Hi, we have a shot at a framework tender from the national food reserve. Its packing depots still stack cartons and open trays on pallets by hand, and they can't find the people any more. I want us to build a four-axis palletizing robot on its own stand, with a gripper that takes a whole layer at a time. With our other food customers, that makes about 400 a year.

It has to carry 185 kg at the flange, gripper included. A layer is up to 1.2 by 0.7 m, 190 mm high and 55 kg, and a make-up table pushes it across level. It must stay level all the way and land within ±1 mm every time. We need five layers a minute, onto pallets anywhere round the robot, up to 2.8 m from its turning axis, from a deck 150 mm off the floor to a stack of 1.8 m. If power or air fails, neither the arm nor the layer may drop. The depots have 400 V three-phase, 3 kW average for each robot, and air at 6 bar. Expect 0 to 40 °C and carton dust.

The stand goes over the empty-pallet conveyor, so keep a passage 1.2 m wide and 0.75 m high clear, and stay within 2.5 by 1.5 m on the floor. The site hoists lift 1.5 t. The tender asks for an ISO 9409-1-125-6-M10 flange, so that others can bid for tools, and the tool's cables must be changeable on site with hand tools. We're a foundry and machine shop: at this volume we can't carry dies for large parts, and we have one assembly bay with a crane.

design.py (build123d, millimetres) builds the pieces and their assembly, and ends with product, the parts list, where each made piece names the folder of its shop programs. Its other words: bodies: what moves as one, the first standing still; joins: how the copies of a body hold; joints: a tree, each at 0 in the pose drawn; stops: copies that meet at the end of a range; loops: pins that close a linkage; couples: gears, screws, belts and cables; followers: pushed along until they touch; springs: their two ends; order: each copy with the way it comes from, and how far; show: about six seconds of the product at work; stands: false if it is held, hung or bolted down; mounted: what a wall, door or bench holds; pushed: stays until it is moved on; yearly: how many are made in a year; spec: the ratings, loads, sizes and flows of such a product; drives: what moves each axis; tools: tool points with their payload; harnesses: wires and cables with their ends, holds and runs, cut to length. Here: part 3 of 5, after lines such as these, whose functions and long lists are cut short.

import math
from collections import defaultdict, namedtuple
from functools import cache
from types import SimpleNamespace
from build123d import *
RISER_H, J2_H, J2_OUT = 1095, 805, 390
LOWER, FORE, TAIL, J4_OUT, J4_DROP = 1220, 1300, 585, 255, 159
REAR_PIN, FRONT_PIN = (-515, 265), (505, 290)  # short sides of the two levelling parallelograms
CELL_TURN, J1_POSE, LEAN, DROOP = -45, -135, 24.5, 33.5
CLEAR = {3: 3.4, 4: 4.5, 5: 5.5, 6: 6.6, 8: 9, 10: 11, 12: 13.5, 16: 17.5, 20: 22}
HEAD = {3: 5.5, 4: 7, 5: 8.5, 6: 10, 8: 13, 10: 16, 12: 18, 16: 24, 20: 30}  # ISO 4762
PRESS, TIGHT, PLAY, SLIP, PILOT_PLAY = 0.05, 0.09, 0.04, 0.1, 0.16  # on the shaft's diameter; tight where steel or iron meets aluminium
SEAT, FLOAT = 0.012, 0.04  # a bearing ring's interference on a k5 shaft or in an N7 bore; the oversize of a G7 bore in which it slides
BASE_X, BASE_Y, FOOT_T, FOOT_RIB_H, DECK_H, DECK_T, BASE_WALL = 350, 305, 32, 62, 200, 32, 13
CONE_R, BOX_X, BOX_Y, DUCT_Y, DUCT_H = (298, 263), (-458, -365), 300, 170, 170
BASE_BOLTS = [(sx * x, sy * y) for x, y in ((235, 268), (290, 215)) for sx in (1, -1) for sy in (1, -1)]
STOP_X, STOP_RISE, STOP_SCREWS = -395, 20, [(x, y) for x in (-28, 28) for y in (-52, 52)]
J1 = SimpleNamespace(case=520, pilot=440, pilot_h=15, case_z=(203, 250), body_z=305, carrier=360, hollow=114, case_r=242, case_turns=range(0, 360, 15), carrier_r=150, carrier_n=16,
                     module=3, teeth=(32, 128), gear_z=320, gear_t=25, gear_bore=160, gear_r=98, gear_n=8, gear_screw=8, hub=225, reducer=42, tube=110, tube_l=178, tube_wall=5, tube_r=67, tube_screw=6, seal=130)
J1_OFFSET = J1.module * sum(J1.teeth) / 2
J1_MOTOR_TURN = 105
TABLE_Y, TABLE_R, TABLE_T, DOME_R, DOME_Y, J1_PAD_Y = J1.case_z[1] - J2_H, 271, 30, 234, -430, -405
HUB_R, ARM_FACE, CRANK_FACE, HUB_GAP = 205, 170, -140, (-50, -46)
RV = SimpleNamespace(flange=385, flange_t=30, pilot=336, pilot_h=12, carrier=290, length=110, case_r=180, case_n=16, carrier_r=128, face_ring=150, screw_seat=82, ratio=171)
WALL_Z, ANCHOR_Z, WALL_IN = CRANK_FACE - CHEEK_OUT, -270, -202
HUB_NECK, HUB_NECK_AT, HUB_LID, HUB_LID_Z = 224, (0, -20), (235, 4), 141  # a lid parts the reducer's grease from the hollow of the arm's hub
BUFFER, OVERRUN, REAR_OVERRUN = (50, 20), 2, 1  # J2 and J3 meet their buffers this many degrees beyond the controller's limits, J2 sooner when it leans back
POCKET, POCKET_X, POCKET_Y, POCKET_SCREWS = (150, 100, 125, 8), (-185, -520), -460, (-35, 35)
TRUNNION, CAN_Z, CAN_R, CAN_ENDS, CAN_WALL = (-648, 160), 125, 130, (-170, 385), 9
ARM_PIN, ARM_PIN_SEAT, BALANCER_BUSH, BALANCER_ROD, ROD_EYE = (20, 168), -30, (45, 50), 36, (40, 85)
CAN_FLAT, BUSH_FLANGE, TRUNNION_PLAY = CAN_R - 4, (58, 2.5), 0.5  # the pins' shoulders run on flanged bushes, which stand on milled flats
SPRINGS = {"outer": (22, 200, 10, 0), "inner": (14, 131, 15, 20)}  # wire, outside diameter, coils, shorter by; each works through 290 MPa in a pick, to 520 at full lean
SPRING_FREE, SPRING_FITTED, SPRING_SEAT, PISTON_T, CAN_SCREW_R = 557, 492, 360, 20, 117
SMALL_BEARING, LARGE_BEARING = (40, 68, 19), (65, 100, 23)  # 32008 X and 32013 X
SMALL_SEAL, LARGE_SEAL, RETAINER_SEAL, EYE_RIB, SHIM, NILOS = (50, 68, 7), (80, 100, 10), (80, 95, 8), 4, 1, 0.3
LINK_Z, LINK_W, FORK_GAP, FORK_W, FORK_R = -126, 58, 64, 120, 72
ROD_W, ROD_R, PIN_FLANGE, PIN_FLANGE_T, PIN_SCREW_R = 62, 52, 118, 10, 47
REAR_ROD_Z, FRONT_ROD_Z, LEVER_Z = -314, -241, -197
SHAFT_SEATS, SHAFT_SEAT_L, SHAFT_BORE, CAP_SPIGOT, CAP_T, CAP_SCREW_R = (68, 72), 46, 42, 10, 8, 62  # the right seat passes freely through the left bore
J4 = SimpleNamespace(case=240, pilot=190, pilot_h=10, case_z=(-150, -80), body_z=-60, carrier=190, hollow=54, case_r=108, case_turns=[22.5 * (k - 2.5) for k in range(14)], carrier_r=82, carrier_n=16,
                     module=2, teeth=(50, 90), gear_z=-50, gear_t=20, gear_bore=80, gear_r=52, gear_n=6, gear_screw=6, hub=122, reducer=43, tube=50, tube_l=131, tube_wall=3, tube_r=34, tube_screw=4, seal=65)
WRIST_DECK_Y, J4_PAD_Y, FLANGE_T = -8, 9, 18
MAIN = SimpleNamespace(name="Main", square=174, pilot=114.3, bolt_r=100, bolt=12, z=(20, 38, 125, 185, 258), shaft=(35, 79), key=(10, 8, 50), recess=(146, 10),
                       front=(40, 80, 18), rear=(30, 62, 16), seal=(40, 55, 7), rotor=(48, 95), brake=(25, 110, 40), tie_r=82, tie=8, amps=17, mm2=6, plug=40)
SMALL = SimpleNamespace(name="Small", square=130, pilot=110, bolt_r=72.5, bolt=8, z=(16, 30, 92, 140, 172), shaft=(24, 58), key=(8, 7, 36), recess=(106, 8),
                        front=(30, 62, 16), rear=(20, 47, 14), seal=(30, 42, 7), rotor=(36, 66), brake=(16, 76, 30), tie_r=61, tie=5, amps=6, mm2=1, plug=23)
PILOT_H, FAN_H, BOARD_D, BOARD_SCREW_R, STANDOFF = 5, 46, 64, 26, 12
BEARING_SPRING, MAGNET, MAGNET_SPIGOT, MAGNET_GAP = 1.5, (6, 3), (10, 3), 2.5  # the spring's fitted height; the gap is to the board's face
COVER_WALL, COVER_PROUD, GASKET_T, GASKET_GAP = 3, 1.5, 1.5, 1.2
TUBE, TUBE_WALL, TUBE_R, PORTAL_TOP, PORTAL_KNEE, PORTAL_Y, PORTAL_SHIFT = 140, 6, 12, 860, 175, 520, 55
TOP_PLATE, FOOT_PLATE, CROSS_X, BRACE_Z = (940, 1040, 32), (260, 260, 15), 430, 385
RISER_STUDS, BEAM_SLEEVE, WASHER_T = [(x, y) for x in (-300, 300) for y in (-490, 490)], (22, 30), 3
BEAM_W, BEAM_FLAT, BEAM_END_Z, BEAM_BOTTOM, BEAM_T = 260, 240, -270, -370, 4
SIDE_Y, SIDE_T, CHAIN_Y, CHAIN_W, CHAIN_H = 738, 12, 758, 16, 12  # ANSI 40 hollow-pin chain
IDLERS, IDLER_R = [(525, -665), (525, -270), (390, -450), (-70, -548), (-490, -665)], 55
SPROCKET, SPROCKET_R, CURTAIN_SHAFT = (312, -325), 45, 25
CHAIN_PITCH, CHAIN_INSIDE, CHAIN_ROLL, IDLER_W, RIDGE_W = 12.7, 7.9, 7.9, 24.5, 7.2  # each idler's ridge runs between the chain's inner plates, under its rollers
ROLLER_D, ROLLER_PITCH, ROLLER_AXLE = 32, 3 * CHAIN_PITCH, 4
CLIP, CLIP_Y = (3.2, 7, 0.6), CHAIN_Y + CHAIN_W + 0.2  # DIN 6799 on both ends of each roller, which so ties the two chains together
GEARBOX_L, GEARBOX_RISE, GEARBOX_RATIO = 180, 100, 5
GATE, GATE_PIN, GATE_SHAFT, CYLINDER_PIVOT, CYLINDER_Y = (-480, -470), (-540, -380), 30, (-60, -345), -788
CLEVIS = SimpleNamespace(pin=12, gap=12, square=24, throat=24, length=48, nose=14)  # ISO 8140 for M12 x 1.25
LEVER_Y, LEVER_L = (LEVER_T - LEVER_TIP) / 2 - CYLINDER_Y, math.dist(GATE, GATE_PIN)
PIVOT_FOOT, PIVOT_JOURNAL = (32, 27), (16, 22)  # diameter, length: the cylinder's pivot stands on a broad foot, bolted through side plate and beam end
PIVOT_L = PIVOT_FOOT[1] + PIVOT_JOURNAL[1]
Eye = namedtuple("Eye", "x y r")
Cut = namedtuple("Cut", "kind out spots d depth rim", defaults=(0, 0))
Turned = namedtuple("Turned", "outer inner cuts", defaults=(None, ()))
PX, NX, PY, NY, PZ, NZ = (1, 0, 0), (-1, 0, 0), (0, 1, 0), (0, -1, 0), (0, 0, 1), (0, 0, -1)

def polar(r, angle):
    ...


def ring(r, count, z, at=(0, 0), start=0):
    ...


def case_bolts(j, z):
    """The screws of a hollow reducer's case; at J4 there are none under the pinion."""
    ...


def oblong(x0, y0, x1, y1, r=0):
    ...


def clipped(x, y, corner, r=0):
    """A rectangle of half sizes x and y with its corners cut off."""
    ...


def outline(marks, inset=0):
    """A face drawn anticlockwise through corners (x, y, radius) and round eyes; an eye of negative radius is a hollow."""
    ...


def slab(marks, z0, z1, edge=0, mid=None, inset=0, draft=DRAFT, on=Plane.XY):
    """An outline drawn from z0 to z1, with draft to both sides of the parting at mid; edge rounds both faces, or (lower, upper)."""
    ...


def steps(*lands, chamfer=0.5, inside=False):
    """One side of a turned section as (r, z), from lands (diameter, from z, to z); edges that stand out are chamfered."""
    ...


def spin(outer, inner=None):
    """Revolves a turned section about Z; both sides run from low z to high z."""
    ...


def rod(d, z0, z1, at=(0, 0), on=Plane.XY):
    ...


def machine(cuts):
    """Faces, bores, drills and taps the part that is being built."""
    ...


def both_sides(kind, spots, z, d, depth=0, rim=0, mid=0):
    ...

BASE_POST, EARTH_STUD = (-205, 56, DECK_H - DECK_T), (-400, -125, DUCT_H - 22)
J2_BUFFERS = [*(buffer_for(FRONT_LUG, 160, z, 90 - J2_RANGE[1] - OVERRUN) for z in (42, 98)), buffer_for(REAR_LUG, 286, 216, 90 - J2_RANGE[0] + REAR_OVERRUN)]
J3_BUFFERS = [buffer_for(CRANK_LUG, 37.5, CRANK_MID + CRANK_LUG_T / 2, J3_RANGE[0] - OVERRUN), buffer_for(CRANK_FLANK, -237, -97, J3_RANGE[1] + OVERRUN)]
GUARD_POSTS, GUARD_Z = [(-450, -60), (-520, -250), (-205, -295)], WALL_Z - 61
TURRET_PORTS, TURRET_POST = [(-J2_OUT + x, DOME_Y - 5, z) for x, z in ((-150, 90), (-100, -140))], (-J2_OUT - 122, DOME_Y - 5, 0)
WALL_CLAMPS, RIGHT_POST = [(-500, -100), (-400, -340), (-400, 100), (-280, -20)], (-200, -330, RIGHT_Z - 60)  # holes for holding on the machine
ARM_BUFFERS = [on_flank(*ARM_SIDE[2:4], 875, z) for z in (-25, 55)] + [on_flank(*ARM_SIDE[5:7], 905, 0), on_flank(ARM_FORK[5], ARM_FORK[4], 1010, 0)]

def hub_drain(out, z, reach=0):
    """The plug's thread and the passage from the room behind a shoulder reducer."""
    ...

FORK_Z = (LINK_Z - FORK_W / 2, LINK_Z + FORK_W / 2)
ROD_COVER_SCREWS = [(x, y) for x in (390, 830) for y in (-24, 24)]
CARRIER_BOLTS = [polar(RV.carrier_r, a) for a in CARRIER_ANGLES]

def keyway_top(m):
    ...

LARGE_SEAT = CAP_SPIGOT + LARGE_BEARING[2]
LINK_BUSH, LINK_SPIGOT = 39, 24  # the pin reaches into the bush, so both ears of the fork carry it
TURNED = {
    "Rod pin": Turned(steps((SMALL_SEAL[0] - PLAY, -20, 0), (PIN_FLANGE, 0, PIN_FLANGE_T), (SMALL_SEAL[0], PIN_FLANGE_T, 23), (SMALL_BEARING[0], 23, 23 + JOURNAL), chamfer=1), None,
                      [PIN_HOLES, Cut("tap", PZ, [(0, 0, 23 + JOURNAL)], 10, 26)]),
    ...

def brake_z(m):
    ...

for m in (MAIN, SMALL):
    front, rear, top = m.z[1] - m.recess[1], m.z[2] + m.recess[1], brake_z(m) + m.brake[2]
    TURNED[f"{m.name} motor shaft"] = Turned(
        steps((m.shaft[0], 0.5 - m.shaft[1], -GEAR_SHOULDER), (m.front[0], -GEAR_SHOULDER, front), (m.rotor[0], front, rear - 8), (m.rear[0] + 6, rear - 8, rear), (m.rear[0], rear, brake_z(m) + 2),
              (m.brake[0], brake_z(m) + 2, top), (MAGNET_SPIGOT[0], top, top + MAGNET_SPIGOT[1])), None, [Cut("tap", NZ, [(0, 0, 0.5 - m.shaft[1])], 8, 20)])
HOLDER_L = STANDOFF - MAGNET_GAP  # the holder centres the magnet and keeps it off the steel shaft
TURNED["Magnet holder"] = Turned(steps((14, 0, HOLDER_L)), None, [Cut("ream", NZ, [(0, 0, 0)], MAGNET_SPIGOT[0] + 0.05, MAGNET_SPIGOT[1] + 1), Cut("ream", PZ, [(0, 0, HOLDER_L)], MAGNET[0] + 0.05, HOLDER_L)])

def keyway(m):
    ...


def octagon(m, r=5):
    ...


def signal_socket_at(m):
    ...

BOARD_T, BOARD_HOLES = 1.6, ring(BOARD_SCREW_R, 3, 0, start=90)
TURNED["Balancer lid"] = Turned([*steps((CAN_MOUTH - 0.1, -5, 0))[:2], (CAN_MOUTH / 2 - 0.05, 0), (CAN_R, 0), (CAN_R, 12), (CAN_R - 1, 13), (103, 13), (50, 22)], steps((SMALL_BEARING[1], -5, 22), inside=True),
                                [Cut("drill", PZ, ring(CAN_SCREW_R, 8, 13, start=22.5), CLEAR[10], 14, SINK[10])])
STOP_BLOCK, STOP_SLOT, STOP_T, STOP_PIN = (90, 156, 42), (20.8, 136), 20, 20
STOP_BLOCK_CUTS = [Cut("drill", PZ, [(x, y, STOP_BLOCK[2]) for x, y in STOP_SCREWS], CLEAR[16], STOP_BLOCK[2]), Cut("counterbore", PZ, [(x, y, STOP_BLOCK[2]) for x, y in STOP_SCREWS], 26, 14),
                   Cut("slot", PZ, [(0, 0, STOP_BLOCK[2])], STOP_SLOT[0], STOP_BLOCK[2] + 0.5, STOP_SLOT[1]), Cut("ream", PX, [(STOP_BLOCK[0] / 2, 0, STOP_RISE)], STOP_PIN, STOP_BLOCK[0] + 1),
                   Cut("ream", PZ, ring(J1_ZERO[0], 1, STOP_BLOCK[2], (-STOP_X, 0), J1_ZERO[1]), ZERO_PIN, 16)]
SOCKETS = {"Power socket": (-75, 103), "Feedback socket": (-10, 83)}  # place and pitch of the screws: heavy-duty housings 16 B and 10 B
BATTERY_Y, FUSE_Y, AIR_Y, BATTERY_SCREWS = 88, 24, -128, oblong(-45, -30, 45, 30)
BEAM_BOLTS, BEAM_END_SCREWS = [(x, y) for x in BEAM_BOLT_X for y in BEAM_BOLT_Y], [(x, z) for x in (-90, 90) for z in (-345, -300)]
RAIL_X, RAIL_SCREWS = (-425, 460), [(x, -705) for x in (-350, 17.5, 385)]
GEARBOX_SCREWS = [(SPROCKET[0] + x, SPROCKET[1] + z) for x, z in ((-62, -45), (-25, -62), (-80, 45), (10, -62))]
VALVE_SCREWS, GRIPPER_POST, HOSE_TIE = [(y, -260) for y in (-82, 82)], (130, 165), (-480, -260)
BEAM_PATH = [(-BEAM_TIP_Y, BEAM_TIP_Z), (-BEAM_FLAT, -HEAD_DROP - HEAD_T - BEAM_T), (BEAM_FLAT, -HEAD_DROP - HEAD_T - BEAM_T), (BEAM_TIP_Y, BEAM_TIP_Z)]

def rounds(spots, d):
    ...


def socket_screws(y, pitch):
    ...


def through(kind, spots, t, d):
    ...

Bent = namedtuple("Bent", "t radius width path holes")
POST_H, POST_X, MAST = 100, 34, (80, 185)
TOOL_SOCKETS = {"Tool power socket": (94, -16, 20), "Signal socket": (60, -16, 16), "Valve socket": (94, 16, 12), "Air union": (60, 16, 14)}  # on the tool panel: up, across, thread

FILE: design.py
BENT = {
    "Cable post": Bent(3, 3, 30, [(-22, 0), (POST_X, 0), (POST_X, POST_H)], {0: rounds([(10, 0), (34, 0)], CLEAR[6]), 1: [oblong(h - 2, -6, h + 2, 6, 1) for h in (29, 50, 71, 92)]}),
    "Tool panel": Bent(3, 3, 70, [(-22, 0), (POST_X, 0), (POST_X, 115)], {0: rounds([(10, 0), (34, 0)], CLEAR[6]), 1: [[Eye(h, y, d / 2 + 0.2)] for h, y, d in TOOL_SOCKETS.values()]}),
    "Cable mast": Bent(4, 5, 40, [(-22, 0), (30, 0), (MAST[0], 100), MAST], {0: rounds([(10, 0), (34, 0)], CLEAR[6])}),
    "Rod cover": Bent(2, 2, 60, [(125, 62), (200, 30), (295, 30), (355, 0), (LOWER - 355, 0), (LOWER - 295, 30), (LOWER - 200, 30), (LOWER - 125, 62)],
                      {3: rounds([(x - 355, y) for x, y in ROD_COVER_SCREWS], CLEAR[4]), **{leg: rounds([(x, y) for x in (22.5, 47.5, 72.5) for y in (-22, 22)], 7) for leg in (1, 5)}}),
    "Cable guard": Bent(2, 2, 352, [(-328, 45), (-328, 0), (20, 0)], {1: [*rounds([(y + 328, -361 - x) for x, y in GUARD_POSTS], CLEAR[6]), oblong(66, -200, 400, 80, 12),
                                                                         *rounds([(x, y) for x in (290, 315) for y in (92, 164)], 7)]}),
    "Beam top": Bent(BEAM_T, 6, BEAM_W, BEAM_PATH, {1: rounds([(BEAM_FLAT + y, x) for x, y in BEAM_BOLTS], CLEAR[8]),
                                                   **{leg: [oblong(x - 62, -65, x + 62, 65, 6) for x in spots] for leg, spots in ((0, (153, 363)), (2, (138, 348)))}}),
}


def make_bent(name):
    strip = BENT[name]
    path = [Vector(p) for p in strip.path]
    ways = [(b - a).normalized() for a, b in zip(path, path[1:])]
    under, over = [], []
    for p, a, b in zip(path, ways[:1] + ways, ways + ways[-1:]):
        turn, q = a.cross(b).Z, p + Vector(-a.Y - b.Y, a.X + b.X) * (strip.t / (1 + a.dot(b)))
        under.append((p.X, p.Y, (abs(turn) > 1e-6) * (strip.radius + strip.t * (turn > 0))))
        over.append((q.X, q.Y, (abs(turn) > 1e-6) * (strip.radius + strip.t * (turn < 0))))
    with BuildPart() as part:
        extrude(Plane.XZ * outline(under + over[::-1]), strip.width / 2, both=True)
        for leg, holes in strip.holes.items():
            face = Plane((path[leg].X, 0, path[leg].Y), x_dir=(ways[leg].X, 0, ways[leg].Y), z_dir=(-ways[leg].Y, 0, ways[leg].X))
            extrude([face * outline(hole) for hole in holes], strip.t + 1, both=True, mode=Mode.SUBTRACT)
    return part.part


# ======================================================================== sawn pieces
MITRE = 22.5
PORTAL_Z = RISER_H - TOP_PLATE[2] - TUBE / 2
KNEE_X = PORTAL_TOP - TUBE / 2 * math.tan(math.radians(MITRE))
LEG_X = PORTAL_TOP + PORTAL_KNEE - TUBE / 2
KNEE_Z = PORTAL_Z - (LEG_X - KNEE_X)
TUBES = {"Portal beam": (2 * KNEE_X, MITRE, MITRE), "Portal knee": ((LEG_X - KNEE_X) * math.sqrt(2), MITRE, MITRE), "Portal leg": (KNEE_Z - FOOT_PLATE[2], MITRE, 0),
         "Cross member": (2 * PORTAL_Y - TUBE, 0, 0)}  # length on the centre line, and the two cuts
TUBE_CUTS = {"Portal beam": [Cut("drill", PZ, [(KNEE_X + x, PORTAL_Y + y, TUBE / 2) for x, y in RISER_STUDS if y < 0], BEAM_SLEEVE[1], TUBE + 1)],
             "Cross member": [Cut("drill", NZ, [(PORTAL_Y - TUBE / 2, 0, -TUBE / 2)], 6, TUBE_WALL + 1)]}


def make_tube(name):
    length, start, end = TUBES[name]
    a, b = (TUBE * math.tan(math.radians(cut)) for cut in (start, end))
    with BuildPart() as part:
        with BuildSketch(Plane.YZ.offset(-TUBE)):
            RectangleRounded(TUBE, TUBE, TUBE_R)
            RectangleRounded(TUBE - 2 * TUBE_WALL, TUBE - 2 * TUBE_WALL, TUBE_R - TUBE_WALL, mode=Mode.SUBTRACT)
        extrude(amount=length + 2 * TUBE)
        extrude(Plane.XZ * outline([(a, -TUBE, 0), (length - b, -TUBE, 0), (length + b, TUBE, 0), (-a, TUBE, 0)]), TUBE, both=True, mode=Mode.INTERSECT)
        machine(TUBE_CUTS.get(name, []))
    return part.part


POCKET_CUTS = [Cut("drill", (s, 0, 0), [(s * POCKET[0] / 2, 0, POCKET[2] - 45)], 25, POCKET[3] + 1) for s in (1, -1)]  # for the shackles that steady it in transport


def make_fork_pocket():
    wide, high, deep, wall = POCKET
    with BuildPart() as part:
        with BuildSketch():
            RectangleRounded(wide, high, 2 * wall)
            RectangleRounded(wide - 2 * wall, high - 2 * wall, wall, mode=Mode.SUBTRACT)
        extrude(amount=deep)
        machine(POCKET_CUTS)
    return part.part


SPROCKET_PIN_Y, OUTPUT_PIN_Y = CHAIN_Y + CHAIN_W + 10, SIDE_Y - 82
GATE_TURN = math.degrees(math.atan2(GATE_PIN[1] - GATE[1], GATE_PIN[0] - GATE[0]))
BARS = {"Curtain shaft": (CURTAIN_SHAFT, -795, 795, [Cut("ream", PX, [(CURTAIN_SHAFT / 2, 0, z) for z in (-SPROCKET_PIN_Y, -OUTPUT_PIN_Y, SPROCKET_PIN_Y)], 6, CURTAIN_SHAFT + 1)]),
        "Gate shaft": (GATE_SHAFT, -756, 802, [Cut("ream", PY, [(0, GATE_SHAFT / 2, LEVER_Y)], 8, GATE_SHAFT + 1)])}
BACK_STOP_BAR, BACK_STOP_SCREWS = (50, 20), [(-15, 0), (15, 0)]  # holds the layer back while the curtain runs out under it; 1.3 kN bends it 4
BACK_STOP_CUTS = both_sides("tap", BACK_STOP_SCREWS, SIDE_Y, 8, 22)
RAIL_SECTION = [(0, -719.5), (27.5, -719.5), (27.5, -732), (7, -732), (7, -745), (35, -745), (35, -692), (0, -692)]
RAIL_CUTS = [Cut("drill", PY, [(x - sum(RAIL_X) / 2, 35, z) for x, z in RAIL_SCREWS], CLEAR[6], 36)]
TURNED["Tension sleeve"] = Turned(steps((30, 0, 3), (16 - PLAY, 3, 28)), None, [Cut("drill", PZ, [(0, 0, 28)], 10.5, 29)])
TURNED["Cylinder pivot"] = Turned(steps((PIVOT_FOOT[0], 0, PIVOT_FOOT[1]), (PIVOT_JOURNAL[0] - PLAY, PIVOT_FOOT[1], PIVOT_L)), None, [Cut("drill", PZ, [(0, 0, PIVOT_L)], 10.5, PIVOT_L + 1)])
RIDGE_H, RIDGE_Z = (CHAIN_H - CHAIN_ROLL) / 2, CHAIN_Y + CHAIN_W / 2 - SIDE_Y - SIDE_T - 0.25
for name, z in (("Idler", RIDGE_Z), ("Tension idler", RIDGE_Z - 3)):
    TURNED[name] = Turned(steps((2 * IDLER_R - 1, 0, z - RIDGE_W / 2), (2 * (IDLER_R + RIDGE_H), z - RIDGE_W / 2, z + RIDGE_W / 2), (2 * IDLER_R - 1, z + RIDGE_W / 2, IDLER_W)),
                          steps((16.1, 0, IDLER_W), inside=True))


def make_bar(name):
    d, z0, z1, cuts = BARS[name]
    with BuildPart() as part:
        add(rod(d, z0, z1))
        machine(cuts)
    return part.part


def make_back_stop():
    with BuildPart() as part:
        Box(*BACK_STOP_BAR, 2 * SIDE_Y)
        machine(BACK_STOP_CUTS)
    return part.part


def make_chain_rail():
    with BuildPart() as part:
        with BuildSketch(Plane.YZ):
            Polygon(*RAIL_SECTION, align=None)
        extrude(amount=(RAIL_X[1] - RAIL_X[0]) / 2, both=True)
        machine(RAIL_CUTS)
    return part.part


# ======================================================================== bought parts, drawn to their sizes
def hexagon(flats, z0, z1):
    return slab([(*polar(flats / math.sqrt(3), 60 * k), 0) for k in range(6)], z0, z1, draft=0)


def make_cap_screw(d, length):
    with BuildPart() as part:
        spin(steps((d, -length, 0), (HEAD[d], 0, d), chamfer=0))
        add(hexagon(round(0.8 * d), d / 2, d), mode=Mode.SUBTRACT)
    return part.part


def make_sunk_screw(d, length):
    with BuildPart() as part:
        spin([(d / 2, -length), (d / 2, -0.62 * d), (1.12 * d, 0)])
        add(hexagon(round(0.63 * d), -0.4 * d, 0), mode=Mode.SUBTRACT)
    return part.part


def make_button_screw(d, length):
    with BuildPart() as part:
        spin([(d / 2, -length), (d / 2, 0), (0.875 * d, 0), (0.875 * d, 0.1 * d), (0.7 * d, 0.35 * d), (0.38 * d, 0.55 * d)])
        add(hexagon(0.62 * d, 0.15 * d, d), mode=Mode.SUBTRACT)
    return part.part

def make_nut(d, flats, high):
    with BuildPart() as part:
        add(hexagon(flats, 0, high))
        add(rod(d, 0, high), mode=Mode.SUBTRACT)
    return part.part


def make_lock_nut(d, flats, high, collar):
    with BuildPart() as part:
        add([hexagon(flats, 0, high), rod(flats - 1.5, high, high + collar)])
        add(rod(d, 0, high + collar), mode=Mode.SUBTRACT)
    return part.part


def make_ring(bore, outer, length):
    """Pins, bushes, washers, cells, magnets and coil springs."""
    with BuildPart() as part:
        spin(steps((outer, 0, length), chamfer=0), steps((bore, 0, length), chamfer=0))
    return part.part


def make_trunnion_bush():
    (bore, outer), (flange, t) = BALANCER_BUSH, BUSH_FLANGE
    with BuildPart() as part:
        spin(steps((outer, t - 20, 0), (flange, 0, t), chamfer=0.3), steps((bore, t - 20, t), chamfer=0.3, inside=True))
    return part.part


def make_tube_bush(j):
    """A round plastic lip for the mouth of a cable tube."""
    bore = j.tube - 2 * j.tube_wall
    with BuildPart() as part:
        spin(steps((bore + PRESS, -12, 0), (j.tube, 0, 4), chamfer=0.3), steps((bore - 3, -12, 4), chamfer=0))
        fillet(part.faces().sort_by(Axis.Z)[-1].inner_wires()[0].edges(), 3.5)
    return part.part


def make_spring(which):
    wire, outer, _, less = SPRINGS[which]
    return make_ring(outer - 2 * wire, outer, SPRING_FITTED - less)


def make_stud(d, length):
    with BuildPart() as part:
        add(rod(d, -length, 0))
    return part.part


def make_o_ring(bore, cord):
    with BuildPart() as part:
        Torus((bore + cord) / 2, cord / 2)
    return part.part


def make_bearing_ring(size, inner, taper=0):
    """The inner ring with its rollers or balls, or the outer ring."""
    bore, outer, wide = size
    r = lambda share: (bore + share * (outer - bore)) / 2
    track = lambda z: r(0.74 + taper * (z / wide - 0.5))
    with BuildPart() as part:
        if inner:
            spin([(r(0.42), 0), (r(0.42), 2), (track(2), 2), (track(wide - 2), wide - 2), (r(0.42), wide - 2), (r(0.42), wide)], steps((bore - SEAT, 0, wide), chamfer=1, inside=True))
        else:
            groove = steps((2 * r(0.66), 0, 1.97), (2 * track(0) + 0.06, 1.97, wide - 1.97), (2 * r(0.66), wide - 1.97, wide), chamfer=0)
            spin(steps((outer + SEAT, 0, wide), chamfer=0.8), [(track(0) + 0.03, 0), (track(wide) + 0.03, wide)] if taper else groove)
    return part.part


def make_seal(size):
    bore, outer, wide = size
    with BuildPart() as part:
        spin(steps((outer + PRESS, 0, wide)), [(outer / 2 - 2, 0), (outer / 2 - 2, wide - 2), (bore / 2 + 2, wide - 2), (bore / 2 + 2, 1), (bore / 2, 1), (bore / 2, 2), (bore / 2 + 1, wide)])
    return part.part


def make_locknut():
    with BuildPart() as part:
        spin([(39, 0), (42.5, 3), (42.5, 12)], steps((65, 0, 12), chamfer=0))
        with PolarLocations(42.5, 4):
            Box(6, 7, 30, mode=Mode.SUBTRACT)
    return part.part


def make_key(m):
    with BuildPart() as part:
        with BuildSketch(Plane.YZ):
            SlotOverall(m.key[2], m.key[0], rotation=90)
        extrude(amount=m.key[1])
    return part.part


def make_standoff(d, flats, length, stud):
    with BuildPart() as part:
        add([hexagon(flats, 0, length), rod(d, -stud, 0)])
        add(rod(d, length - 2.5 * d, length), mode=Mode.SUBTRACT)
    return part.part


def make_buffer():
    r, high = BUFFER[0] / 2, BUFFER[1]
    with BuildPart() as part:
        spin([(5, -12), (5, 0), (r, 0), (r, high - 2), (r - 2, high)])
    return part.part


def make_grease_fitting(nipple):
    with BuildPart() as part:
        spin([(5, -7), (5, 1)] + [(2.2, 6), (2.2, 9), (3.2, 11), (2, 14)] * nipple)
        add(hexagon(12, 0.5, 5.5))
    return part.part


RV_TAPS = [Cut("tap", PZ, [(x, y, RV.length) for x, y in CARRIER_BOLTS], 16, 30)]


def grooved(d, z0, z1):
    """A pilot with the groove for a 3 mm O-ring, as lands."""
    z = (z0 + z1) / 2
    return (d - PILOT_PLAY, z0, z - 2), (d - 4.8, z - 2, z + 2), (d - PILOT_PLAY, z + 2, z1)


def make_shoulder_case():
    with BuildPart() as part:
        spin(steps(*grooved(RV.pilot, -RV.pilot_h, 0), (RV.flange, 0, RV.flange_t), (RV.pilot, RV.flange_t, 96)),
             steps((56.1, -RV.pilot_h, -6), (RV.carrier + 0.1, -6, 20), (310.1, 20, 70), (RV.carrier + 0.1, 70, 96), chamfer=0))
        machine([Cut("drill", PZ, ring(RV.case_r, RV.case_n, RV.flange_t), CLEAR[12], RV.flange_t)])
    return part.part


def make_shoulder_carrier():
    with BuildPart() as part:
        spin(steps((RV.carrier - PLAY, -4, 20.05), (310, 20.05, 69.95), (RV.carrier - PLAY, 69.95, 98), (RV.carrier - PILOT_PLAY, 98, RV.length)), steps((58, -4, 80), (116, 80, RV.length), inside=True))
        add(Pos(0, 0, RV.length - 2.4) * make_ring(RV.face_ring - 1, RV.face_ring + 7, 3), mode=Mode.SUBTRACT)
        machine(RV_TAPS)
    return part.part


def make_shoulder_input():
    """The reducer's input gear, from the motor shaft's shoulder inward."""
    with BuildPart() as part:
        spin(steps((56, -144, 0)), steps((15, -144, -RV.screw_seat), (CLEAR[8], -RV.screw_seat, -73), (MAIN.shaft[0] + 0.02, -73, 0), inside=True))
        Box(keyway_top(MAIN), MAIN.key[0], 146, align=(Align.MIN, Align.CENTER, Align.CENTER), mode=Mode.SUBTRACT)
    return part.part


def carrier_foot(j):
    return DECK_H - 6 if j is J1 else FLANGE_T - J4_DROP


def case_seat(j):
    return j.case_z[1] - (34 if j is J1 else 43)


def carrier_taps(j):
    return [Cut("tap", NZ, ring(j.carrier_r, j.carrier_n, carrier_foot(j), start=22.5), *((16, 32) if j is J1 else (8, 20)))]


def input_taps(j):
    return [Cut("tap", PZ, ring(j.gear_r, j.gear_n, j.gear_z), j.gear_screw, 2 * j.gear_screw + 1)]


def make_hollow_case(j):
    (z0, z1), screw = j.case_z, 12 if j is J1 else 8
    with BuildPart() as part:
        spin(steps((j.case, z0, z1), *grooved(j.pilot, z1, z1 + j.pilot_h)), steps((j.carrier + 0.1, z0, z1 - 12), (j.carrier - 19.9, z1 - 12, z1 + j.pilot_h), chamfer=0))
        spots = case_bolts(j, z0)
        machine([Cut("drill", NZ, spots, CLEAR[screw], z1 - z0), Cut("counterbore", NZ, spots, HEAD[screw] + 2, case_seat(j) - z0)])
    return part.part


def make_hollow_carrier(j):
    foot, step = carrier_foot(j), j.case_z[1] - 12.05
    spigot = (90 - PLAY, foot - 3, foot) if j is J4 else (j.carrier - PILOT_PLAY, foot, foot + 8)
    with BuildPart() as part:
        spin(steps(spigot, (j.carrier - PLAY, spigot[2], step), (j.carrier - 20, step, j.body_z - 12)),
             steps((j.seal, foot - 3 * (j is J4), foot + 16), (j.hollow, foot + 16, foot + 24), (j.gear_bore + 10.2, foot + 24, foot + 34), (j.gear_bore + 0.2, foot + 34, j.body_z - 12),
                   inside=True))
        machine(carrier_taps(j))
    return part.part


def make_hollow_input(j):
    z0, z1 = carrier_foot(j) + 24.05, j.gear_z + 12
    with BuildPart() as part:
        spin(steps((j.gear_bore + 10, z0, z0 + 9.9), (j.gear_bore, z0 + 9.9, j.body_z - 11.5), (j.hub, j.body_z - 11.5, j.gear_z), (j.gear_bore - PLAY, j.gear_z, z1)), steps((j.hollow, z0, z1), inside=True))
        machine(input_taps(j))
    return part.part


def power_socket_at(m):
    return 0, -m.square / 2 - 22, m.z[2] - 22


def make_stator(m):
    z0, z1 = m.z[1] - m.recess[1] + 1, m.z[2] + m.recess[1] - 1
    with BuildPart() as part:
        add([slab(octagon(m), *m.z[1:3], draft=0), rod(m.recess[0] - PLAY, z0, z1), rod(m.plug + 3, 0, 23, on=Plane(power_socket_at(m), z_dir=PY))])
        add([rod(m.rotor[1] + 1.5, z0, z1), *(rod(CLEAR[m.tie], z0, z1, (x, y)) for x, y, _ in ring(m.tie_r, 4, 0, start=22.5))], mode=Mode.SUBTRACT)
    return part.part


def make_wave_washer(m):
    return make_ring(m.rear[1] - 8, m.rear[1] - 0.5, BEARING_SPRING)


def make_rotor(m):
    return make_ring(m.rotor[0] - PRESS, m.rotor[1], m.z[2] - m.z[1])


def brake_taps(m):
    return [Cut("tap", PZ, [(x, y, m.brake[2]) for x, y, _ in BOARD_HOLES], 3, 7)]


def make_brake_body(m):
    bore, outer, long = m.brake
    with BuildPart() as part:
        spin(steps((outer, 0, long)), steps((bore + 16, 0, 5), (outer - 22, 5, 11), (bore + 16, 11, long), chamfer=0))
        spots = ring(outer / 2 - 6, 3, long, start=30)
        machine([Cut("drill", PZ, spots, CLEAR[4], long), Cut("counterbore", PZ, spots, 8, 7), *brake_taps(m)])
    return part.part


def make_brake_disc(m):
    bore, outer, _ = m.brake
    with BuildPart() as part:
        spin(steps((bore + 14, 2, 5.1), (outer - 24, 5.1, 10.9), (bore + 14, 10.9, 22), chamfer=0), steps((bore - PRESS, 2, 22), inside=True))
    return part.part


FAN_SOCKET = (0, -92, 12)


def make_fan():
    with BuildPart() as part:
        add(slab(octagon(MAIN, 8), 0, 22, (0, 3), draft=0))
        spin([(76, 22), (76, FAN_H - 8), (72, FAN_H - 4), (10, FAN_H - 1)])
        with Locations((0, 0, FAN_H - 3)), PolarLocations(38, 8, 22.5):
            Box(72, 3, 6)
        with Locations((0, 0, 30)), PolarLocations(72, 16):
            Box(20, 18, 11, mode=Mode.SUBTRACT)
        add(rod(10, 0, 8, on=Plane(FAN_SOCKET, z_dir=PY)))
        spots = ring(MAIN.tie_r, 4, 22, start=-22.5)
        machine([Cut("drill", PZ, spots, CLEAR[5], 22), Cut("counterbore", PZ, spots, 10, 16), Cut("pocket", NZ, [(0, 0, 0)], 120, 4)])
    return part.part


def make_round_socket(thread_d, flats, size, length):
    with BuildPart() as part:
        add([rod(thread_d, -9, 0), hexagon(flats, 0, 4), rod(size, 4, length)])
    return part.part


def make_panel_socket(name):
    pitch = SOCKETS[name][1]
    with BuildPart() as part:
        for wide, long, z0, z1 in ((34, pitch - 23, -16, 0), (43, pitch + 10, 0, 4), (43, pitch - 10, 4, 29)):
            add(slab(oblong(-wide / 2, -long / 2, wide / 2, long / 2, 4), z0, z1, draft=0))
        machine([through("drill", socket_screws(0, pitch), 4, CLEAR[4])])
    return part.part


def make_fuse_holder():
    with BuildPart() as part:
        spin(steps((10, -32, -10), (12, -10, 0), (15, 0, 10), chamfer=0))
    return part.part


def make_earth_stud():
    with BuildPart() as part:
        add([rod(6, -10, 15), hexagon(10, 0, 5), hexagon(10, 6.5, 11.5)])
    return part.part


CELLS, BATTERY_TAPS = oblong(-18, -18, 18, 18), [Cut("tap", PZ, [(0, 0, 4)], 4, 12)]


def make_battery_box():
    with BuildPart() as part:
        add([slab(oblong(-52, -42, 52, 42, 5), 0, 4, draft=0), slab(oblong(-38, -38, 38, 38, 6), -61, 0, draft=0)])
        add([rod(34.6, -57.5, 4, (x, y)) for x, y, _ in CELLS], mode=Mode.SUBTRACT)  # IEC R20
        machine([through("drill", BATTERY_SCREWS, 4, CLEAR[4]), *BATTERY_TAPS])
    return part.part


def make_battery_lid():
    with BuildPart() as part:
        add(slab(oblong(-39, -39, 39, 39, 6), 0, 6, (0, 2), draft=0))
        machine([through("drill", [(0, 0)], 6, CLEAR[4])])
    return part.part


def make_air_union():
    with BuildPart() as part:
        add([rod(14, -22, 0), hexagon(17, 0, 14)])
        add(rod(4, -22, 14), mode=Mode.SUBTRACT)
    return part.part


def make_shoulder_screw(length):
    with BuildPart() as part:
        spin(steps((12, -18, 0), (16, 0, length), (24, length, length + 11), chamfer=0))
        add(hexagon(8, length + 5, length + 11), mode=Mode.SUBTRACT)
    return part.part


def roller_spots(count=25):
    """The curtain three quarters open: from the top of the upper idler, down the end, round the lower idler and along the underside."""
    r, (x, low), (_, high) = IDLER_R + CHAIN_H / 2, *IDLERS[:2]
    arc, spots = math.pi * r / 2, []
    for s in (ROLLER_PITCH * (k + 0.5) for k in range(count)):
        angle = 90 - 90 * (min(s, arc) + min(max(s - arc - high + low, 0), arc)) / arc
        u, v = polar(r, angle)
        spots.append((x + u - max(s - 2 * arc - high + low, 0), high + v - min(max(s - arc, 0), high - low)))
    return spots


def make_chain():
    under = -IDLER_R - CHAIN_H
    wheels = [Eye(*IDLERS[0], IDLER_R), Eye(*IDLERS[1], IDLER_R), Eye(*IDLERS[2], under), Eye(*SPROCKET, SPROCKET_R), Eye(*IDLERS[3], under), Eye(*IDLERS[4], IDLER_R)]
    with BuildPart() as part:
        extrude(outline(wheels, -CHAIN_H), CHAIN_W / 2, both=True)
        extrude(outline(wheels), CHAIN_W, both=True, mode=Mode.SUBTRACT)
        extrude(outline(wheels, -RIDGE_H), CHAIN_INSIDE / 2, both=True, mode=Mode.SUBTRACT)
        extrude(outline(wheels, -CHAIN_H - 1) - outline(wheels, RIDGE_H - CHAIN_H), CHAIN_INSIDE / 2, both=True, mode=Mode.SUBTRACT)
        add([rod(ROLLER_AXLE, -CHAIN_W, CHAIN_W, at) for at in roller_spots()], mode=Mode.SUBTRACT)
    return part.part


def make_roller():
    end, groove = SIDE_Y - CHAIN_W - 4.5, CLIP_Y + CLIP[2] + PLAY
    axle = [(10, end, CHAIN_Y), (ROLLER_AXLE - PLAY, CHAIN_Y, CLIP_Y), (CLIP[0], CLIP_Y, groove), (ROLLER_AXLE - PLAY, groove, groove + 1.5)]
    with BuildPart() as part:
        spin(steps(*((d, -z1, -z0) for d, z0, z1 in axle[::-1]), (ROLLER_D, -end, end), *axle, chamfer=0.4))
    return part.part


def make_clip():
    with BuildPart() as part:
        add(make_ring(*CLIP))
        Box(CLIP[1], 0.85 * CLIP[0], 2, align=(Align.MAX, Align.CENTER, Align.CENTER), mode=Mode.SUBTRACT)
    return part.part


def make_sprocket():
    """Its teeth end between the chain's inner plates, under the rollers"""
    with BuildPart() as part:
        spin(steps((32, SIDE_Y + SIDE_T - CHAIN_Y, 4.4), (2 * (SPROCKET_R + RIDGE_H), 4.4, CHAIN_W - 4.4), (44, CHAIN_W - 4.4, CHAIN_W + 20)), steps((CURTAIN_SHAFT + 0.04, SIDE_Y + SIDE_T - CHAIN_Y, CHAIN_W + 20), inside=True))
        add([rod(8, 0, CHAIN_W, (x, y)) for x, y, _ in ring(SPROCKET_R + RIDGE_H, 25, 0)], mode=Mode.SUBTRACT)
        machine([Cut("ream", PX, [(22, 0, SPROCKET_PIN_Y - CHAIN_Y)], 6, 45)])
    return part.part


GEARBOX_TAPS = [Cut("tap", NZ, [(x - SPROCKET[0], z - SPROCKET[1], 0) for x, z in GEARBOX_SCREWS], 8, 16), Cut("tap", PZ, ring(SMALL.bolt_r, 4, GEARBOX_L, (0, GEARBOX_RISE), 45), SMALL.bolt, 18)]


def make_gearbox_case():
    at = (0, GEARBOX_RISE)
    with BuildPart() as part:
        add([slab([(-92, -74, 20), (55, -74, 20), Eye(*at, 66), (-92, 70, 20)], 0, 70, (0, 6), draft=0), rod(112, 70, GEARBOX_L - 22, at),
             slab([(x, y + GEARBOX_RISE, r) for x, y, r in clipped(65, 65, 8, 3)], GEARBOX_L - 22, GEARBOX_L, draft=0)])
        add([rod(44.1, 0, 70), rod(102, 25, 45), rod(102, 25, 45, at), rod(122, 45, 55, at), rod(44.1, 45, GEARBOX_L, at), rod(SMALL.pilot, GEARBOX_L - 6, GEARBOX_L, at)], mode=Mode.SUBTRACT)
        machine(GEARBOX_TAPS)
    return part.part


def make_gearbox_output():
    with BuildPart() as part:
        spin(steps((44, 1, 25.05), (99, 25.05, 44.95), (44, 44.95, 92)), steps((CURTAIN_SHAFT + 0.04, 1, 92), inside=True))
        machine([Cut("ream", PX, [(22, 0, SIDE_Y - OUTPUT_PIN_Y)], 6, 45)])
    return part.part


def make_gearbox_input():
    with BuildPart() as part:
        spin(steps((100.8, 25.05 - GEARBOX_L, 45.05 - GEARBOX_L), (120, 45.05 - GEARBOX_L, 54.95 - GEARBOX_L), (44, 54.95 - GEARBOX_L, -7)), steps((SMALL.shaft[0] + 0.02, 25.05 - GEARBOX_L, -7), inside=True))
        Box(keyway_top(SMALL), SMALL.key[0], 140, align=(Align.MIN, Align.CENTER, Align.CENTER), mode=Mode.SUBTRACT)
    return part.part


# The stroke lays the gate level, 220 over the rollers, for layers up to 210 high. Shut, the rod works on an arm of 94: its end lock holds 188 N m without air
CYLINDER_SPAN, CYLINDER_STROKE, CYLINDER_BORE, CYLINDER_HALF, PISTON_X = math.dist(CYLINDER_PIVOT, GATE_PIN), 145, 50, 32, 230  # ISO 21287
CYLINDER_EYE = (16, 21, 27)  # bore, width and reach of the spherical rear eye MP6


def make_cylinder_barrel():
    bore, wide, reach = CYLINDER_EYE
    with BuildPart() as part:
        add([rod(2 * bore, -wide / 2, wide / 2), slab(oblong(0, -14, 30, 14), -wide / 2, wide / 2, draft=0),
             slab(oblong(-CYLINDER_HALF, -CYLINDER_HALF, CYLINDER_HALF, CYLINDER_HALF, 8), reach, PISTON_X + 25, 2, draft=0, on=Plane.YZ)])
        add([rod(bore + 0.1, -wide, wide), rod(CYLINDER_BORE + 0.1, PISTON_X - 25 - CYLINDER_STROKE, PISTON_X, on=Plane.YZ), rod(16.1, PISTON_X, PISTON_X + 25, on=Plane.YZ)], mode=Mode.SUBTRACT)
    return part.part


def make_cylinder_rod():
    x, half = CYLINDER_SPAN, CLEVIS.square / 2
    with BuildPart() as part:
        add([rod(CYLINDER_BORE, PISTON_X - 25, PISTON_X, on=Plane.YZ), rod(16, PISTON_X, x - 40, on=Plane.YZ), slab(oblong(x - CLEVIS.length, -half, x + CLEVIS.nose, half, 3), -half, half, draft=0)])
        add([slab(oblong(x - CLEVIS.throat, -half - 1, x + CLEVIS.nose + 1, half + 1), -CLEVIS.gap / 2, CLEVIS.gap / 2, draft=0), rod(CLEVIS.pin + 0.05, -half, half, (x, 0))], mode=Mode.SUBTRACT)
    return part.part


def make_valve_box():
    with BuildPart() as part:
        add([slab(oblong(-70, -75, 70, 75, 8), 0, 100, (0, 4), draft=0), slab(oblong(-92, -15, 92, 15, 5), 0, 4, draft=0)])
        machine([through("drill", [(y, 0) for y, _ in VALVE_SCREWS], 4, CLEAR[6])])
    return part.part


# ======================================================================== the links' places in the pose
RISER = Rot(0, 0, CELL_TURN)
BASE = RISER * Pos(0, 0, RISER_H)
TABLE = BASE * Rot(0, 0, J1_POSE)
TURRET = TABLE * Pos(J2_OUT, 0, J2_H) * Rot(90, 0, 0)
ARM = TURRET * Rot(0, 0, 90 - LEAN)
CRANK = TURRET * Rot(0, 0, -DROOP)
LINK = TURRET * Pos(*polar(-TAIL, -DROOP), LINK_Z) * Rot(0, 0, 90 - LEAN)
TRIANGLE = TURRET * Pos(*polar(LOWER, 90 - LEAN))
FOREARM = TRIANGLE * Rot(0, 0, -DROOP)
WRIST = TRIANGLE * Pos(*polar(FORE, -DROOP))
REAR_ROD = TURRET * Pos(*REAR_PIN, REAR_ROD_Z) * Rot(0, 0, 90 - LEAN)
FRONT_ROD = TRIANGLE * Pos(*FRONT_PIN, FRONT_ROD_Z) * Rot(0, 0, -DROOP)
SPINDLE = WRIST * Pos(J4_OUT, 0) * Rot(-90, 0, 0)
HAND = SPINDLE * Rot(0, 0, -J1_POSE)
GRIPPER = HAND * Pos(0, 0, -J4_DROP)


# ======================================================================== putting it together
PLACES, BODIES, JOINS, ORDER, BENCH = defaultdict(list), defaultdict(list), [], [], []
# Every screw in a tapped hole goes in with thread-locker; the pivots' bearings are packed with grease behind their seals.
FLIP, GREASE_FITTINGS = Rot(180, 0, 0), ("Grease nipple", "Grease plug")


def point(frame, *at):
    return [round(v, 4) for v in (frame * Pos(*(at or (0, 0, 0)))).position]


def way_of(frame, way=PZ):
    return [round(v, 8) for v in (frame * Pos(*way)).position - frame.position]


def facing(frame, spot, out):
    """A place on a link with its Z along out; along the link's own Z, X stays X."""
    return frame * Plane(spot, x_dir=PX if not out[0] else PZ, z_dir=out).location


def place(name, body, at):
    PLACES[name].append(at)
    BODIES[body].append(f"{name}-{len(PLACES[name])}")
    return BODIES[body][-1]


def step(copies, way=None, travel=0, **more):
    (BENCH[-1]["steps"] if BENCH else ORDER).append({"put": copies, **({"from": way, "travel": travel} if travel else {}), **more})


def put(name, body, at, travel=0, way=PZ, **joins):
    """Fits one copy, which comes from way in its own frame; joins: press="Hub-1", weld=[...]."""
    copy = place(name, body, at)
    step([copy], way_of(at, way), travel)
    JOINS.extend([copy, other, how] for how, others in joins.items() for other in ([others] if isinstance(others, str) else others))
    return copy


def put_all(name, body, frame, spots, out, travel=0, beyond=()):
    """Fits a set of like parts that stand on spots; screws come in over their own length. beyond: further moves of the way in, from there outward."""
    copies, travel = [place(name, body, facing(frame, spot, out)) for spot in spots], travel or int(name.rpartition("x")[2]) + 2
    if beyond:
        step(copies, path=[way_of(frame, move) for move in (tuple(Vector(out) * travel), *beyond)])
    else:
        step(copies, way_of(frame, out), travel)
    return copies


def bench(name):
    BENCH.append({"group": name, "steps": []})


def mount(way=None, travel=0, **more):
    ORDER.append(BENCH.pop())
    step(["@" + ORDER[-1]["group"]], way, travel, **more)


def put_bearing(name, at, shaft_body, seat_body, travel, shaft=None, seat=None, way=PZ):
    rings = place(f"{name} inner", shaft_body, at), place(f"{name} outer", seat_body, at)
    step(list(rings), way_of(at, way), travel)
    JOINS.extend([one, other, "press"] for one, other in zip(rings, (shaft, seat)) if other)
    return rings


def next_copy(name):
    return f"{name}-{len(PLACES[name]) + 1}"


def put_post(body, at, name="Cable post", screw="Screw M6x14"):
    put(name, body, at, 30)
    put_all(screw, body, at, [(x, 0, BENT[name].t) for x in (-12, 12)], PZ)


MOTORS = {}


def build_motor(axis, m, body, at, phase=0):
    """Builds a servo motor on the bench: shields, bearings, rotor, stator, brake, encoder, cover and fan."""
    n, rotor, spun = m.name, f"{axis} rotor", at * Rot(0, 0, phase)
    bench(f"{axis} motor")
    shaft = put(f"{n} motor shaft", rotor, spun)
    magnets = put(f"{n} rotor", rotor, spun * Pos(0, 0, m.z[1]), 200, press=shaft)
    put_bearing(f"{n} front bearing", at * Pos(0, 0, m.z[1] - m.recess[1] - m.front[2]), rotor, body, 120, shaft, next_copy(f"{n} front shield"), NZ)
    put_bearing(f"{n} rear bearing", at * Pos(0, 0, m.z[2] + m.recess[1]), rotor, body, 90, shaft)
    front = put(f"{n} front shield", body, at, 130, NZ)
    put(f"{n} motor seal", body, at * Pos(0, 0, -PILOT_H), 90, NZ, press=front)  # its lip faces the gear's grease
    stator = put(f"{n} stator", body, at, 200)
    put(f"{n} wave washer", body, at * Pos(0, 0, m.z[2] + m.recess[1] + m.rear[2]), 90)
    put(f"{n} rear shield", body, at, 90)
    put_all("Screw M8x160" if m is MAIN else "Screw M5x120", body, at, ring(m.tie_r, 4, m.z[3], start=22.5), PZ)
    brake = [place(f"{n} brake", body, at * Pos(0, 0, brake_z(m))), place(f"{n} brake disc", rotor, spun * Pos(0, 0, brake_z(m)))]
    step(brake, way_of(at), 60)
    JOINS.append([brake[1], shaft, "press"])
    top = brake_z(m) + m.brake[2]
    put_all(f"Screw M4x{m.brake[2]}", body, at, ring(m.brake[1] / 2 - 6, 3, top - 7, start=30), PZ)
    socket = put("Signal socket", body, facing(at, signal_socket_at(m), NY), 15)
    holder = put("Magnet holder", rotor, spun * Pos(0, 0, top), 10, glue=shaft)
    put("Encoder magnet", rotor, spun * Pos(0, 0, top + HOLDER_L - MAGNET[1]), 10, glue=holder)
    put_all("Board standoff", body, at, [(x, y, top) for x, y, _ in BOARD_HOLES], PZ, 10)
    board = put("Encoder board", body, at * Pos(0, 0, top + STANDOFF + BOARD_T) * Rot(0, 180, 0), 20, NZ)
    put_all("Screw M3x6", body, at, [(x, y, top + STANDOFF + BOARD_T) for x, y, _ in BOARD_HOLES], PZ)
    put(f"{n} cover gasket", body, at * Pos(0, 0, m.z[3]), 40)
    put(f"{n} encoder cover", body, at * Pos(0, 0, m.z[3] + GASKET_GAP), 50)
    fan = m is MAIN and put("Fan", body, at * Pos(0, 0, m.z[4]), 20)
    put_all("Screw M5x90" if fan else "Screw M5x40", body, at, ring(m.tie_r, 4, m.z[4] + 6 * bool(fan), start=-22.5), PZ)
    put(f"{n} key", rotor, spun * Pos(*keyway(m).spots[0]) * Pos(-keyway(m).depth, 0), 15, PX, press=shaft)
    if axis != "curtain":
        put(f"{n} motor O-ring", body, at * Pos(0, 0, -1), 10, NZ)
    MOTORS[axis] = SimpleNamespace(size=m, at=at, spun=spun, stator=stator, rotor=magnets, brake=brake[0], socket=socket, board=board, fan=fan)
    return MOTORS[axis]


def put_geared_motor(axis, j, m, body, at, toward):
    """A motor with its pinion; toward: where the centre gear lies, in the motor's frame."""
    end = build_motor(axis, m, body, at, toward + 180 / j.teeth[0]).spun * Pos(0, 0, -m.shaft[1])
    put(f"{axis} pinion", f"{axis} rotor", end, 90, NZ)
    put("Pinion washer", f"{axis} rotor", end * FLIP, 10)
    put_all("Sunk screw M8x25", f"{axis} rotor", end, [(0, 0, -7)], NZ)
    mount(way_of(at), 100)


def put_small_motor_screws(body, at):
    for x, y, z in ring(SMALL.bolt_r, 4, SMALL.z[0], start=45):
        put_all("Screw M8x30", body, at, [(x, y, z)], PZ, beyond=[(x / 10, y / 10, 180)])


def build_hollow_reducer(axis, j, case_body, carrier_body, case_at, carrier_at, gear_at):
    step([place(f"{axis} reducer case", case_body, case_at), place(f"{axis} reducer carrier", carrier_body, carrier_at), place(f"{axis} reducer input", f"{axis} gear", gear_at)])
    put(f"{axis} tube seal", carrier_body, carrier_at * Pos(0, 0, carrier_foot(j) + 16) * FLIP, 25, press=f"{axis} reducer carrier-1")
    step([place(f"{axis} O-ring", case_body, case_at * Pos(0, 0, j.case_z[1] + j.pilot_h / 2))], [0, 0, 1], 20)
    put(f"{axis} centre gear", f"{axis} gear", gear_at * Pos(0, 0, j.gear_z), 30)
    put_all("Screw M8x40" if j is J1 else "Screw M6x30", f"{axis} gear", gear_at, ring(j.gear_r, j.gear_n, j.gear_z + j.gear_t), PZ)


def put_cable_tube(axis, j, body, at, travel):
    put(f"{axis} tube O-ring", body, at * Pos(0, 0, -1), 10)
    tube = put(f"{axis} cable tube", body, at, travel)
    for mouth in (Pos(0, 0, 5), Pos(0, 0, -j.tube_l) * FLIP):
        put(f"{axis} tube bush", body, at * mouth, 30, press=tube)
    put_all("Button screw M6x12" if j is J1 else "Button screw M4x10", body, at, TURNED[f"{axis} cable tube"].cuts[0].spots, PZ)


def put_cross_shaft(name, spacer_name, frame, fork, fork_body, hub, ear, caps, turn=0):
    """The shaft is shrunk in: chilled in liquid nitrogen it is 0.14 smaller, and slides into the forearm up to its collar. A spacer faces the collar on the right.
    A seal, a tapered bearing, a shim peeled to the preload and a cap go into each ear of the fork."""
    shaft = put(name, "forearm", FOREARM * Pos(FORE * (name == "Wrist shaft"), 0) * Rot(0, 0, turn), 380, NZ, press="Forearm-1")
    put(spacer_name, "forearm", frame * Pos(0, 0, hub), 220)
    for out, cap in zip((PZ, NZ), caps):
        side = facing(frame, (0, 0, 0), out)
        put("Pivot seal 80", fork_body, side * Pos(0, 0, ear - LARGE_SEAT) * FLIP, 200, NZ, press=fork)
        put_bearing("Bearing 32013", side * Pos(0, 0, ear - CAP_SPIGOT) * FLIP, "forearm", fork_body, 190, shaft, fork, NZ)
        put("Bearing shim", fork_body, side * Pos(0, 0, ear - CAP_SPIGOT), 170)
        put(cap, fork_body, side * Pos(0, 0, ear), 160)
        put_all("Sunk screw M6x20", fork_body, side, ring(CAP_SCREW_R, 6, ear + CAP_T), PZ)
        if cap == "Elbow retainer":
            put("Retainer seal", fork_body, side * Pos(0, 0, ear), 160, press=f"{cap}-1")


def build_link(name, body, frame, length, sealed):
    """Presses two tapered bearings into each eye, with their spacer between the cones, and a seal into the sides listed for it. Gives what sits on the pin, by eye."""
    bench(body)
    link, cones = put(name, body, frame), []
    for x, sides in zip((0, length), sealed):
        cones.append([])
        for out in (NZ, PZ):
            cones[-1].append(put_bearing("Bearing 32008", facing(frame, (x, 0, out[2] * EYE_RIB / 2), out), f"{body} pin {x}", body, 35, seat=link)[0])
            if out == NZ:
                cones[-1].append(put("Cone spacer", f"{body} pin {x}", frame * Pos(x, 0, -EYE_RIB / 2), 40))
        for out in sides:
            put("Pivot seal 50", body, facing(frame, (x, 0, out[2] * (EYE_RIB / 2 + SMALL_BEARING[2])), out), 15, press=link)
        del BODIES[f"{body} pin {x}"]
    return cones


def put_pin(name, body, frame, spot):
    at = facing(frame, spot, NZ)
    pin = put(name, body, at, 25 if name == "Rod pin" else 108)
    put_all("Sunk screw M8x25", body, at, ring(PIN_SCREW_R, 6, PIN_FLANGE_T), PZ)
    return pin


def close_eye(cones, pin, pin_body, at, rod_body=None, rod_copy=None):
    """Clamps the two inner rings and their spacer on the pin; at: the eye's middle, with Z toward the open end."""
    BODIES[pin_body] += cones
    JOINS.extend([cone, pin, "press"] for cone in cones[::2])
    end = at * Pos(0, 0, EYE_RIB / 2 + SMALL_BEARING[2])
    put("End washer" if rod_body else "Link bush", pin_body, end, 42)
    put_all("Sunk screw M10x30" if rod_body else "Sunk screw M10x35", pin_body, end, [(0, 0, 8 if rod_body else LINK_BUSH)], PZ)
    if rod_body:
        put("Rod cap", rod_body, at * Pos(0, 0, ROD_W / 2), 12, glue=rod_copy)  # medium-strength anaerobic retaining compound on the bare, degreased spigot holds and seals it


# ---- Riser: two portals, welded, with cross members and a bolted top plate
put_all("Foot plate", "base", RISER, [(PORTAL_SHIFT + LEG_X, -PORTAL_Y, 0)], PZ, 20)
PORTALS = [RISER * Pos(PORTAL_SHIFT, 0) * Rot(0, 0, turn) * Pos(0, -PORTAL_Y) for turn in (0, 180)]
CORNERS = [portal * Rot(0, 0, turn) for portal in PORTALS for turn in (0, 180)]
LEG, KNEE = Pos(LEG_X, 0, KNEE_Z) * Rot(0, 90, 0), Pos(KNEE_X, 0, PORTAL_Z) * Rot(0, 45, 0)
put("Portal leg", "base", CORNERS[0] * LEG, 50, NX, weld="Foot plate-1")
put("Portal knee", "base", CORNERS[0] * KNEE, 50, NX, weld="Portal leg-1")
put("Portal beam", "base", PORTALS[0] * Pos(-KNEE_X, 0, PORTAL_Z), 50, NX, weld="Portal knee-1")
for x in (-CROSS_X, CROSS_X):
    put("Cross member", "base", PORTALS[0] * Pos(x, TUBE / 2, PORTAL_Z) * Rot(0, 0, 90), 50, PX, weld="Portal beam-1")
put("Portal beam", "base", PORTALS[1] * Pos(-KNEE_X, 0, PORTAL_Z), 50, NY, weld=["Cross member-1", "Cross member-2"])

for k, corner in enumerate(CORNERS[1:], 1):
    knee = put("Portal knee", "base", corner * KNEE, 50, PX, weld=f"Portal beam-{k // 2 + 1}")
    leg = put("Portal leg", "base", corner * LEG, 200, NY, weld=knee)
    put("Foot plate", "base", corner * Pos(LEG_X, 0), 250, NY, weld=leg)
for x, legs in ((LEG_X, (1, 4)), (-LEG_X, (2, 3))):
    put("Cross member", "base", PORTALS[0] * Pos(x, TUBE / 2, BRACE_Z) * Rot(0, 0, 90), 200, PY, weld=[f"Portal leg-{k}" for k in legs])
for x, y in RISER_STUDS:
    put("Beam sleeve", "base", RISER * Pos(x + PORTAL_SHIFT, y, PORTAL_Z - TUBE / 2), 150, weld=f"Portal beam-{1 + (y > 0)}")
put("Top plate", "base", BASE * Pos(0, 0, -TOP_PLATE[2]), 50)
put_all("Stud M20x220", "base", BASE, [(x + PORTAL_SHIFT, y, 24) for x, y in RISER_STUDS], PZ)
for z, out in ((0, PZ), (-TOP_PLATE[2] - TUBE, NZ)):
    put_all("Washer M20", "base", BASE, [(x + PORTAL_SHIFT, y, z) for x, y in RISER_STUDS], out, 30)
    put_all("Nut M20", "base", BASE, [(x + PORTAL_SHIFT, y, z + WASHER_T * out[2]) for x, y in RISER_STUDS], out, 130)

# ---- J1: reducer, turret and base are bolted together from below, then set on the riser
bench("J1")
build_hollow_reducer("J1", J1, "turret", "base", TABLE, BASE, TABLE * Rot(0, 0, -J1_MOTOR_TURN))
put("Turret", "turret", TURRET, 130, PY)
put_all("Screw M12x55", "turret", TABLE, case_bolts(J1, case_seat(J1)), NZ)
put("Base", "base", BASE, 60, NZ)
put_all("Screw M16x50", "base", BASE, ring(J1.carrier_r, J1.carrier_n, DECK_H - DECK_T + 2), NZ)
put_cable_tube("J1", J1, "turret", TABLE * Pos(0, 0, J2_H + DOME_Y), 190)
put_all("Earth stud", "base", BASE, [EARTH_STUD], NZ, 15)
put_post("base", BASE * Pos(*BASE_POST) * Rot(0, 0, -90) * FLIP)
mount([0, 0, 1], 100)
for x, y in BASE_BOLTS:
    put_all("Washer M20", "base", BASE, [(x, y, FOOT_T - 3)], PZ, 20, [(0, math.copysign(600, y), 0)])
    put_all("Screw M20x60", "base", BASE, [(x, y, FOOT_T - 3 + WASHER_T)], PZ, 85, [(0, math.copysign(600, y), 0)])

STOP = BASE * Pos(STOP_X, 0, DUCT_H + STOP_RISE) * Plane.YZ.location
bench("J1 stop")
put("Stop block", "base", BASE * Pos(STOP_X, 0, DUCT_H))
put("Stop lever", "stop lever", STOP * Pos(0, 0, -STOP_T / 2), 50, PY)
put("Dowel 20x90", "base", STOP * Pos(0, 0, -STOP_BLOCK[0] / 2), 95, press="Stop block-1")
mount([0, 0, 1], 40)
for x, y in STOP_SCREWS:
    put_all("Screw M16x50", "base", BASE, [(STOP_X + x, y, DUCT_H + STOP_BLOCK[2] - STOP_BLOCK_CUTS[1].depth)], PZ, 70, [(0, math.copysign(600, y), 0)])

for name, spot in zip(GREASE_FITTINGS, TURRET_PORTS):
    put_all(name, "turret", TURRET, [spot], PY, 800)
put_geared_motor("J1", J1, MAIN, "turret", TABLE * Pos(*polar(J1_OFFSET, -J1_MOTOR_TURN), J2_H + J1_PAD_Y) * Rot(0, 0, -90), 270 - J1_MOTOR_TURN)
put_post("turret", facing(TURRET, TURRET_POST, PY), "Cable mast", "Screw M6x10")
put_post("turret", TURRET * Pos(*RIGHT_POST) * Rot(0, 0, 90))
for spot, out in J2_BUFFERS + J3_BUFFERS:
    put_all("Buffer", "turret", TURRET, [spot], out, 15)
for x in POCKET_X:
    at = facing(TURRET, (x, POCKET_Y, WALL_Z + 1), NZ)
    bench(f"fork pocket {len(PLACES['Fork pocket']) + 1}")
    put("Fork pocket", "turret", at * Pos(0, 0, 12), 20, weld=put("Pocket plate", "turret", at))
    mount(way_of(at), 30)
    put_all("Screw M16x35", "turret", at, [(dx, 0, 12) for dx in POCKET_SCREWS], PZ)

# ---- Shoulder: lower arm and crank are slung between the cheeks, and the reducers go in through the cheeks
PIN_AT = Vector(ARM_PIN).rotate(Axis.Z, 90 - LEAN)
CAN_WAY = (PIN_AT - Vector(TRUNNION)).normalized()
CAN = TURRET * Plane((*TRUNNION, CAN_Z), x_dir=PZ, z_dir=CAN_WAY).location
EYE = TURRET * Plane((PIN_AT.X, PIN_AT.Y, CAN_Z), x_dir=-CAN_WAY, z_dir=PZ).location
bench("rod eye")
put("Rod eye bush", "piston", EYE * Pos(0, 0, -ROD_EYE[0] / 2), 50, press=put("Rod eye", "piston", EYE * Pos(0, 0, -ROD_EYE[0] / 2)))
ORDER.append(BENCH.pop())
cones = build_link("Drive link", "drive link", LINK, LOWER, [(PZ, NZ)] * 2)
ORDER.append(BENCH.pop())
bench("crank")
put_bearing("Crank bearing", ARM * Pos(0, 0, HUB_GAP[1]), "crank", "lower arm", 35, put("Crank", "crank", CRANK))
ORDER.append(BENCH.pop())
bench("lower arm")
put("Lower arm", "lower arm", ARM)
step(["@rod eye"], way_of(EYE, PX), 120)
put("Balancer pin", "lower arm", ARM * Pos(*ARM_PIN, ARM_PIN_SEAT), 190, NZ, press="Lower arm-1")
put("Hub lid", "lower arm", ARM * Pos(*HUB_NECK_AT, HUB_LID_Z), 40, glue="Lower arm-1")  # bedded in flange sealant; the grease presses it onto its ledge
step(["@crank"], way_of(CRANK, NZ), 40)
step(["@drive link"], way_of(LINK, PY), 200)
close_eye(cones[0], put_pin("Link pin", "crank", CRANK, (-TAIL, 0, FORK_Z[0])), "crank", LINK)
for spot, out in ARM_BUFFERS:
    put_all("Buffer", "lower arm", ARM, [spot], out, 15)
SHOULDERS = {"J2": ("lower arm", ARM, ARM_FACE, PZ), "J3": ("crank", CRANK, CRANK_FACE, NZ)}
for body, link, z, out in SHOULDERS.values():
    port = hub_drain(out, z)[0]
    put_all("Grease plug", body, link, port.spots, port.out, 10)
mount(way_of(ARM, PX), 600)
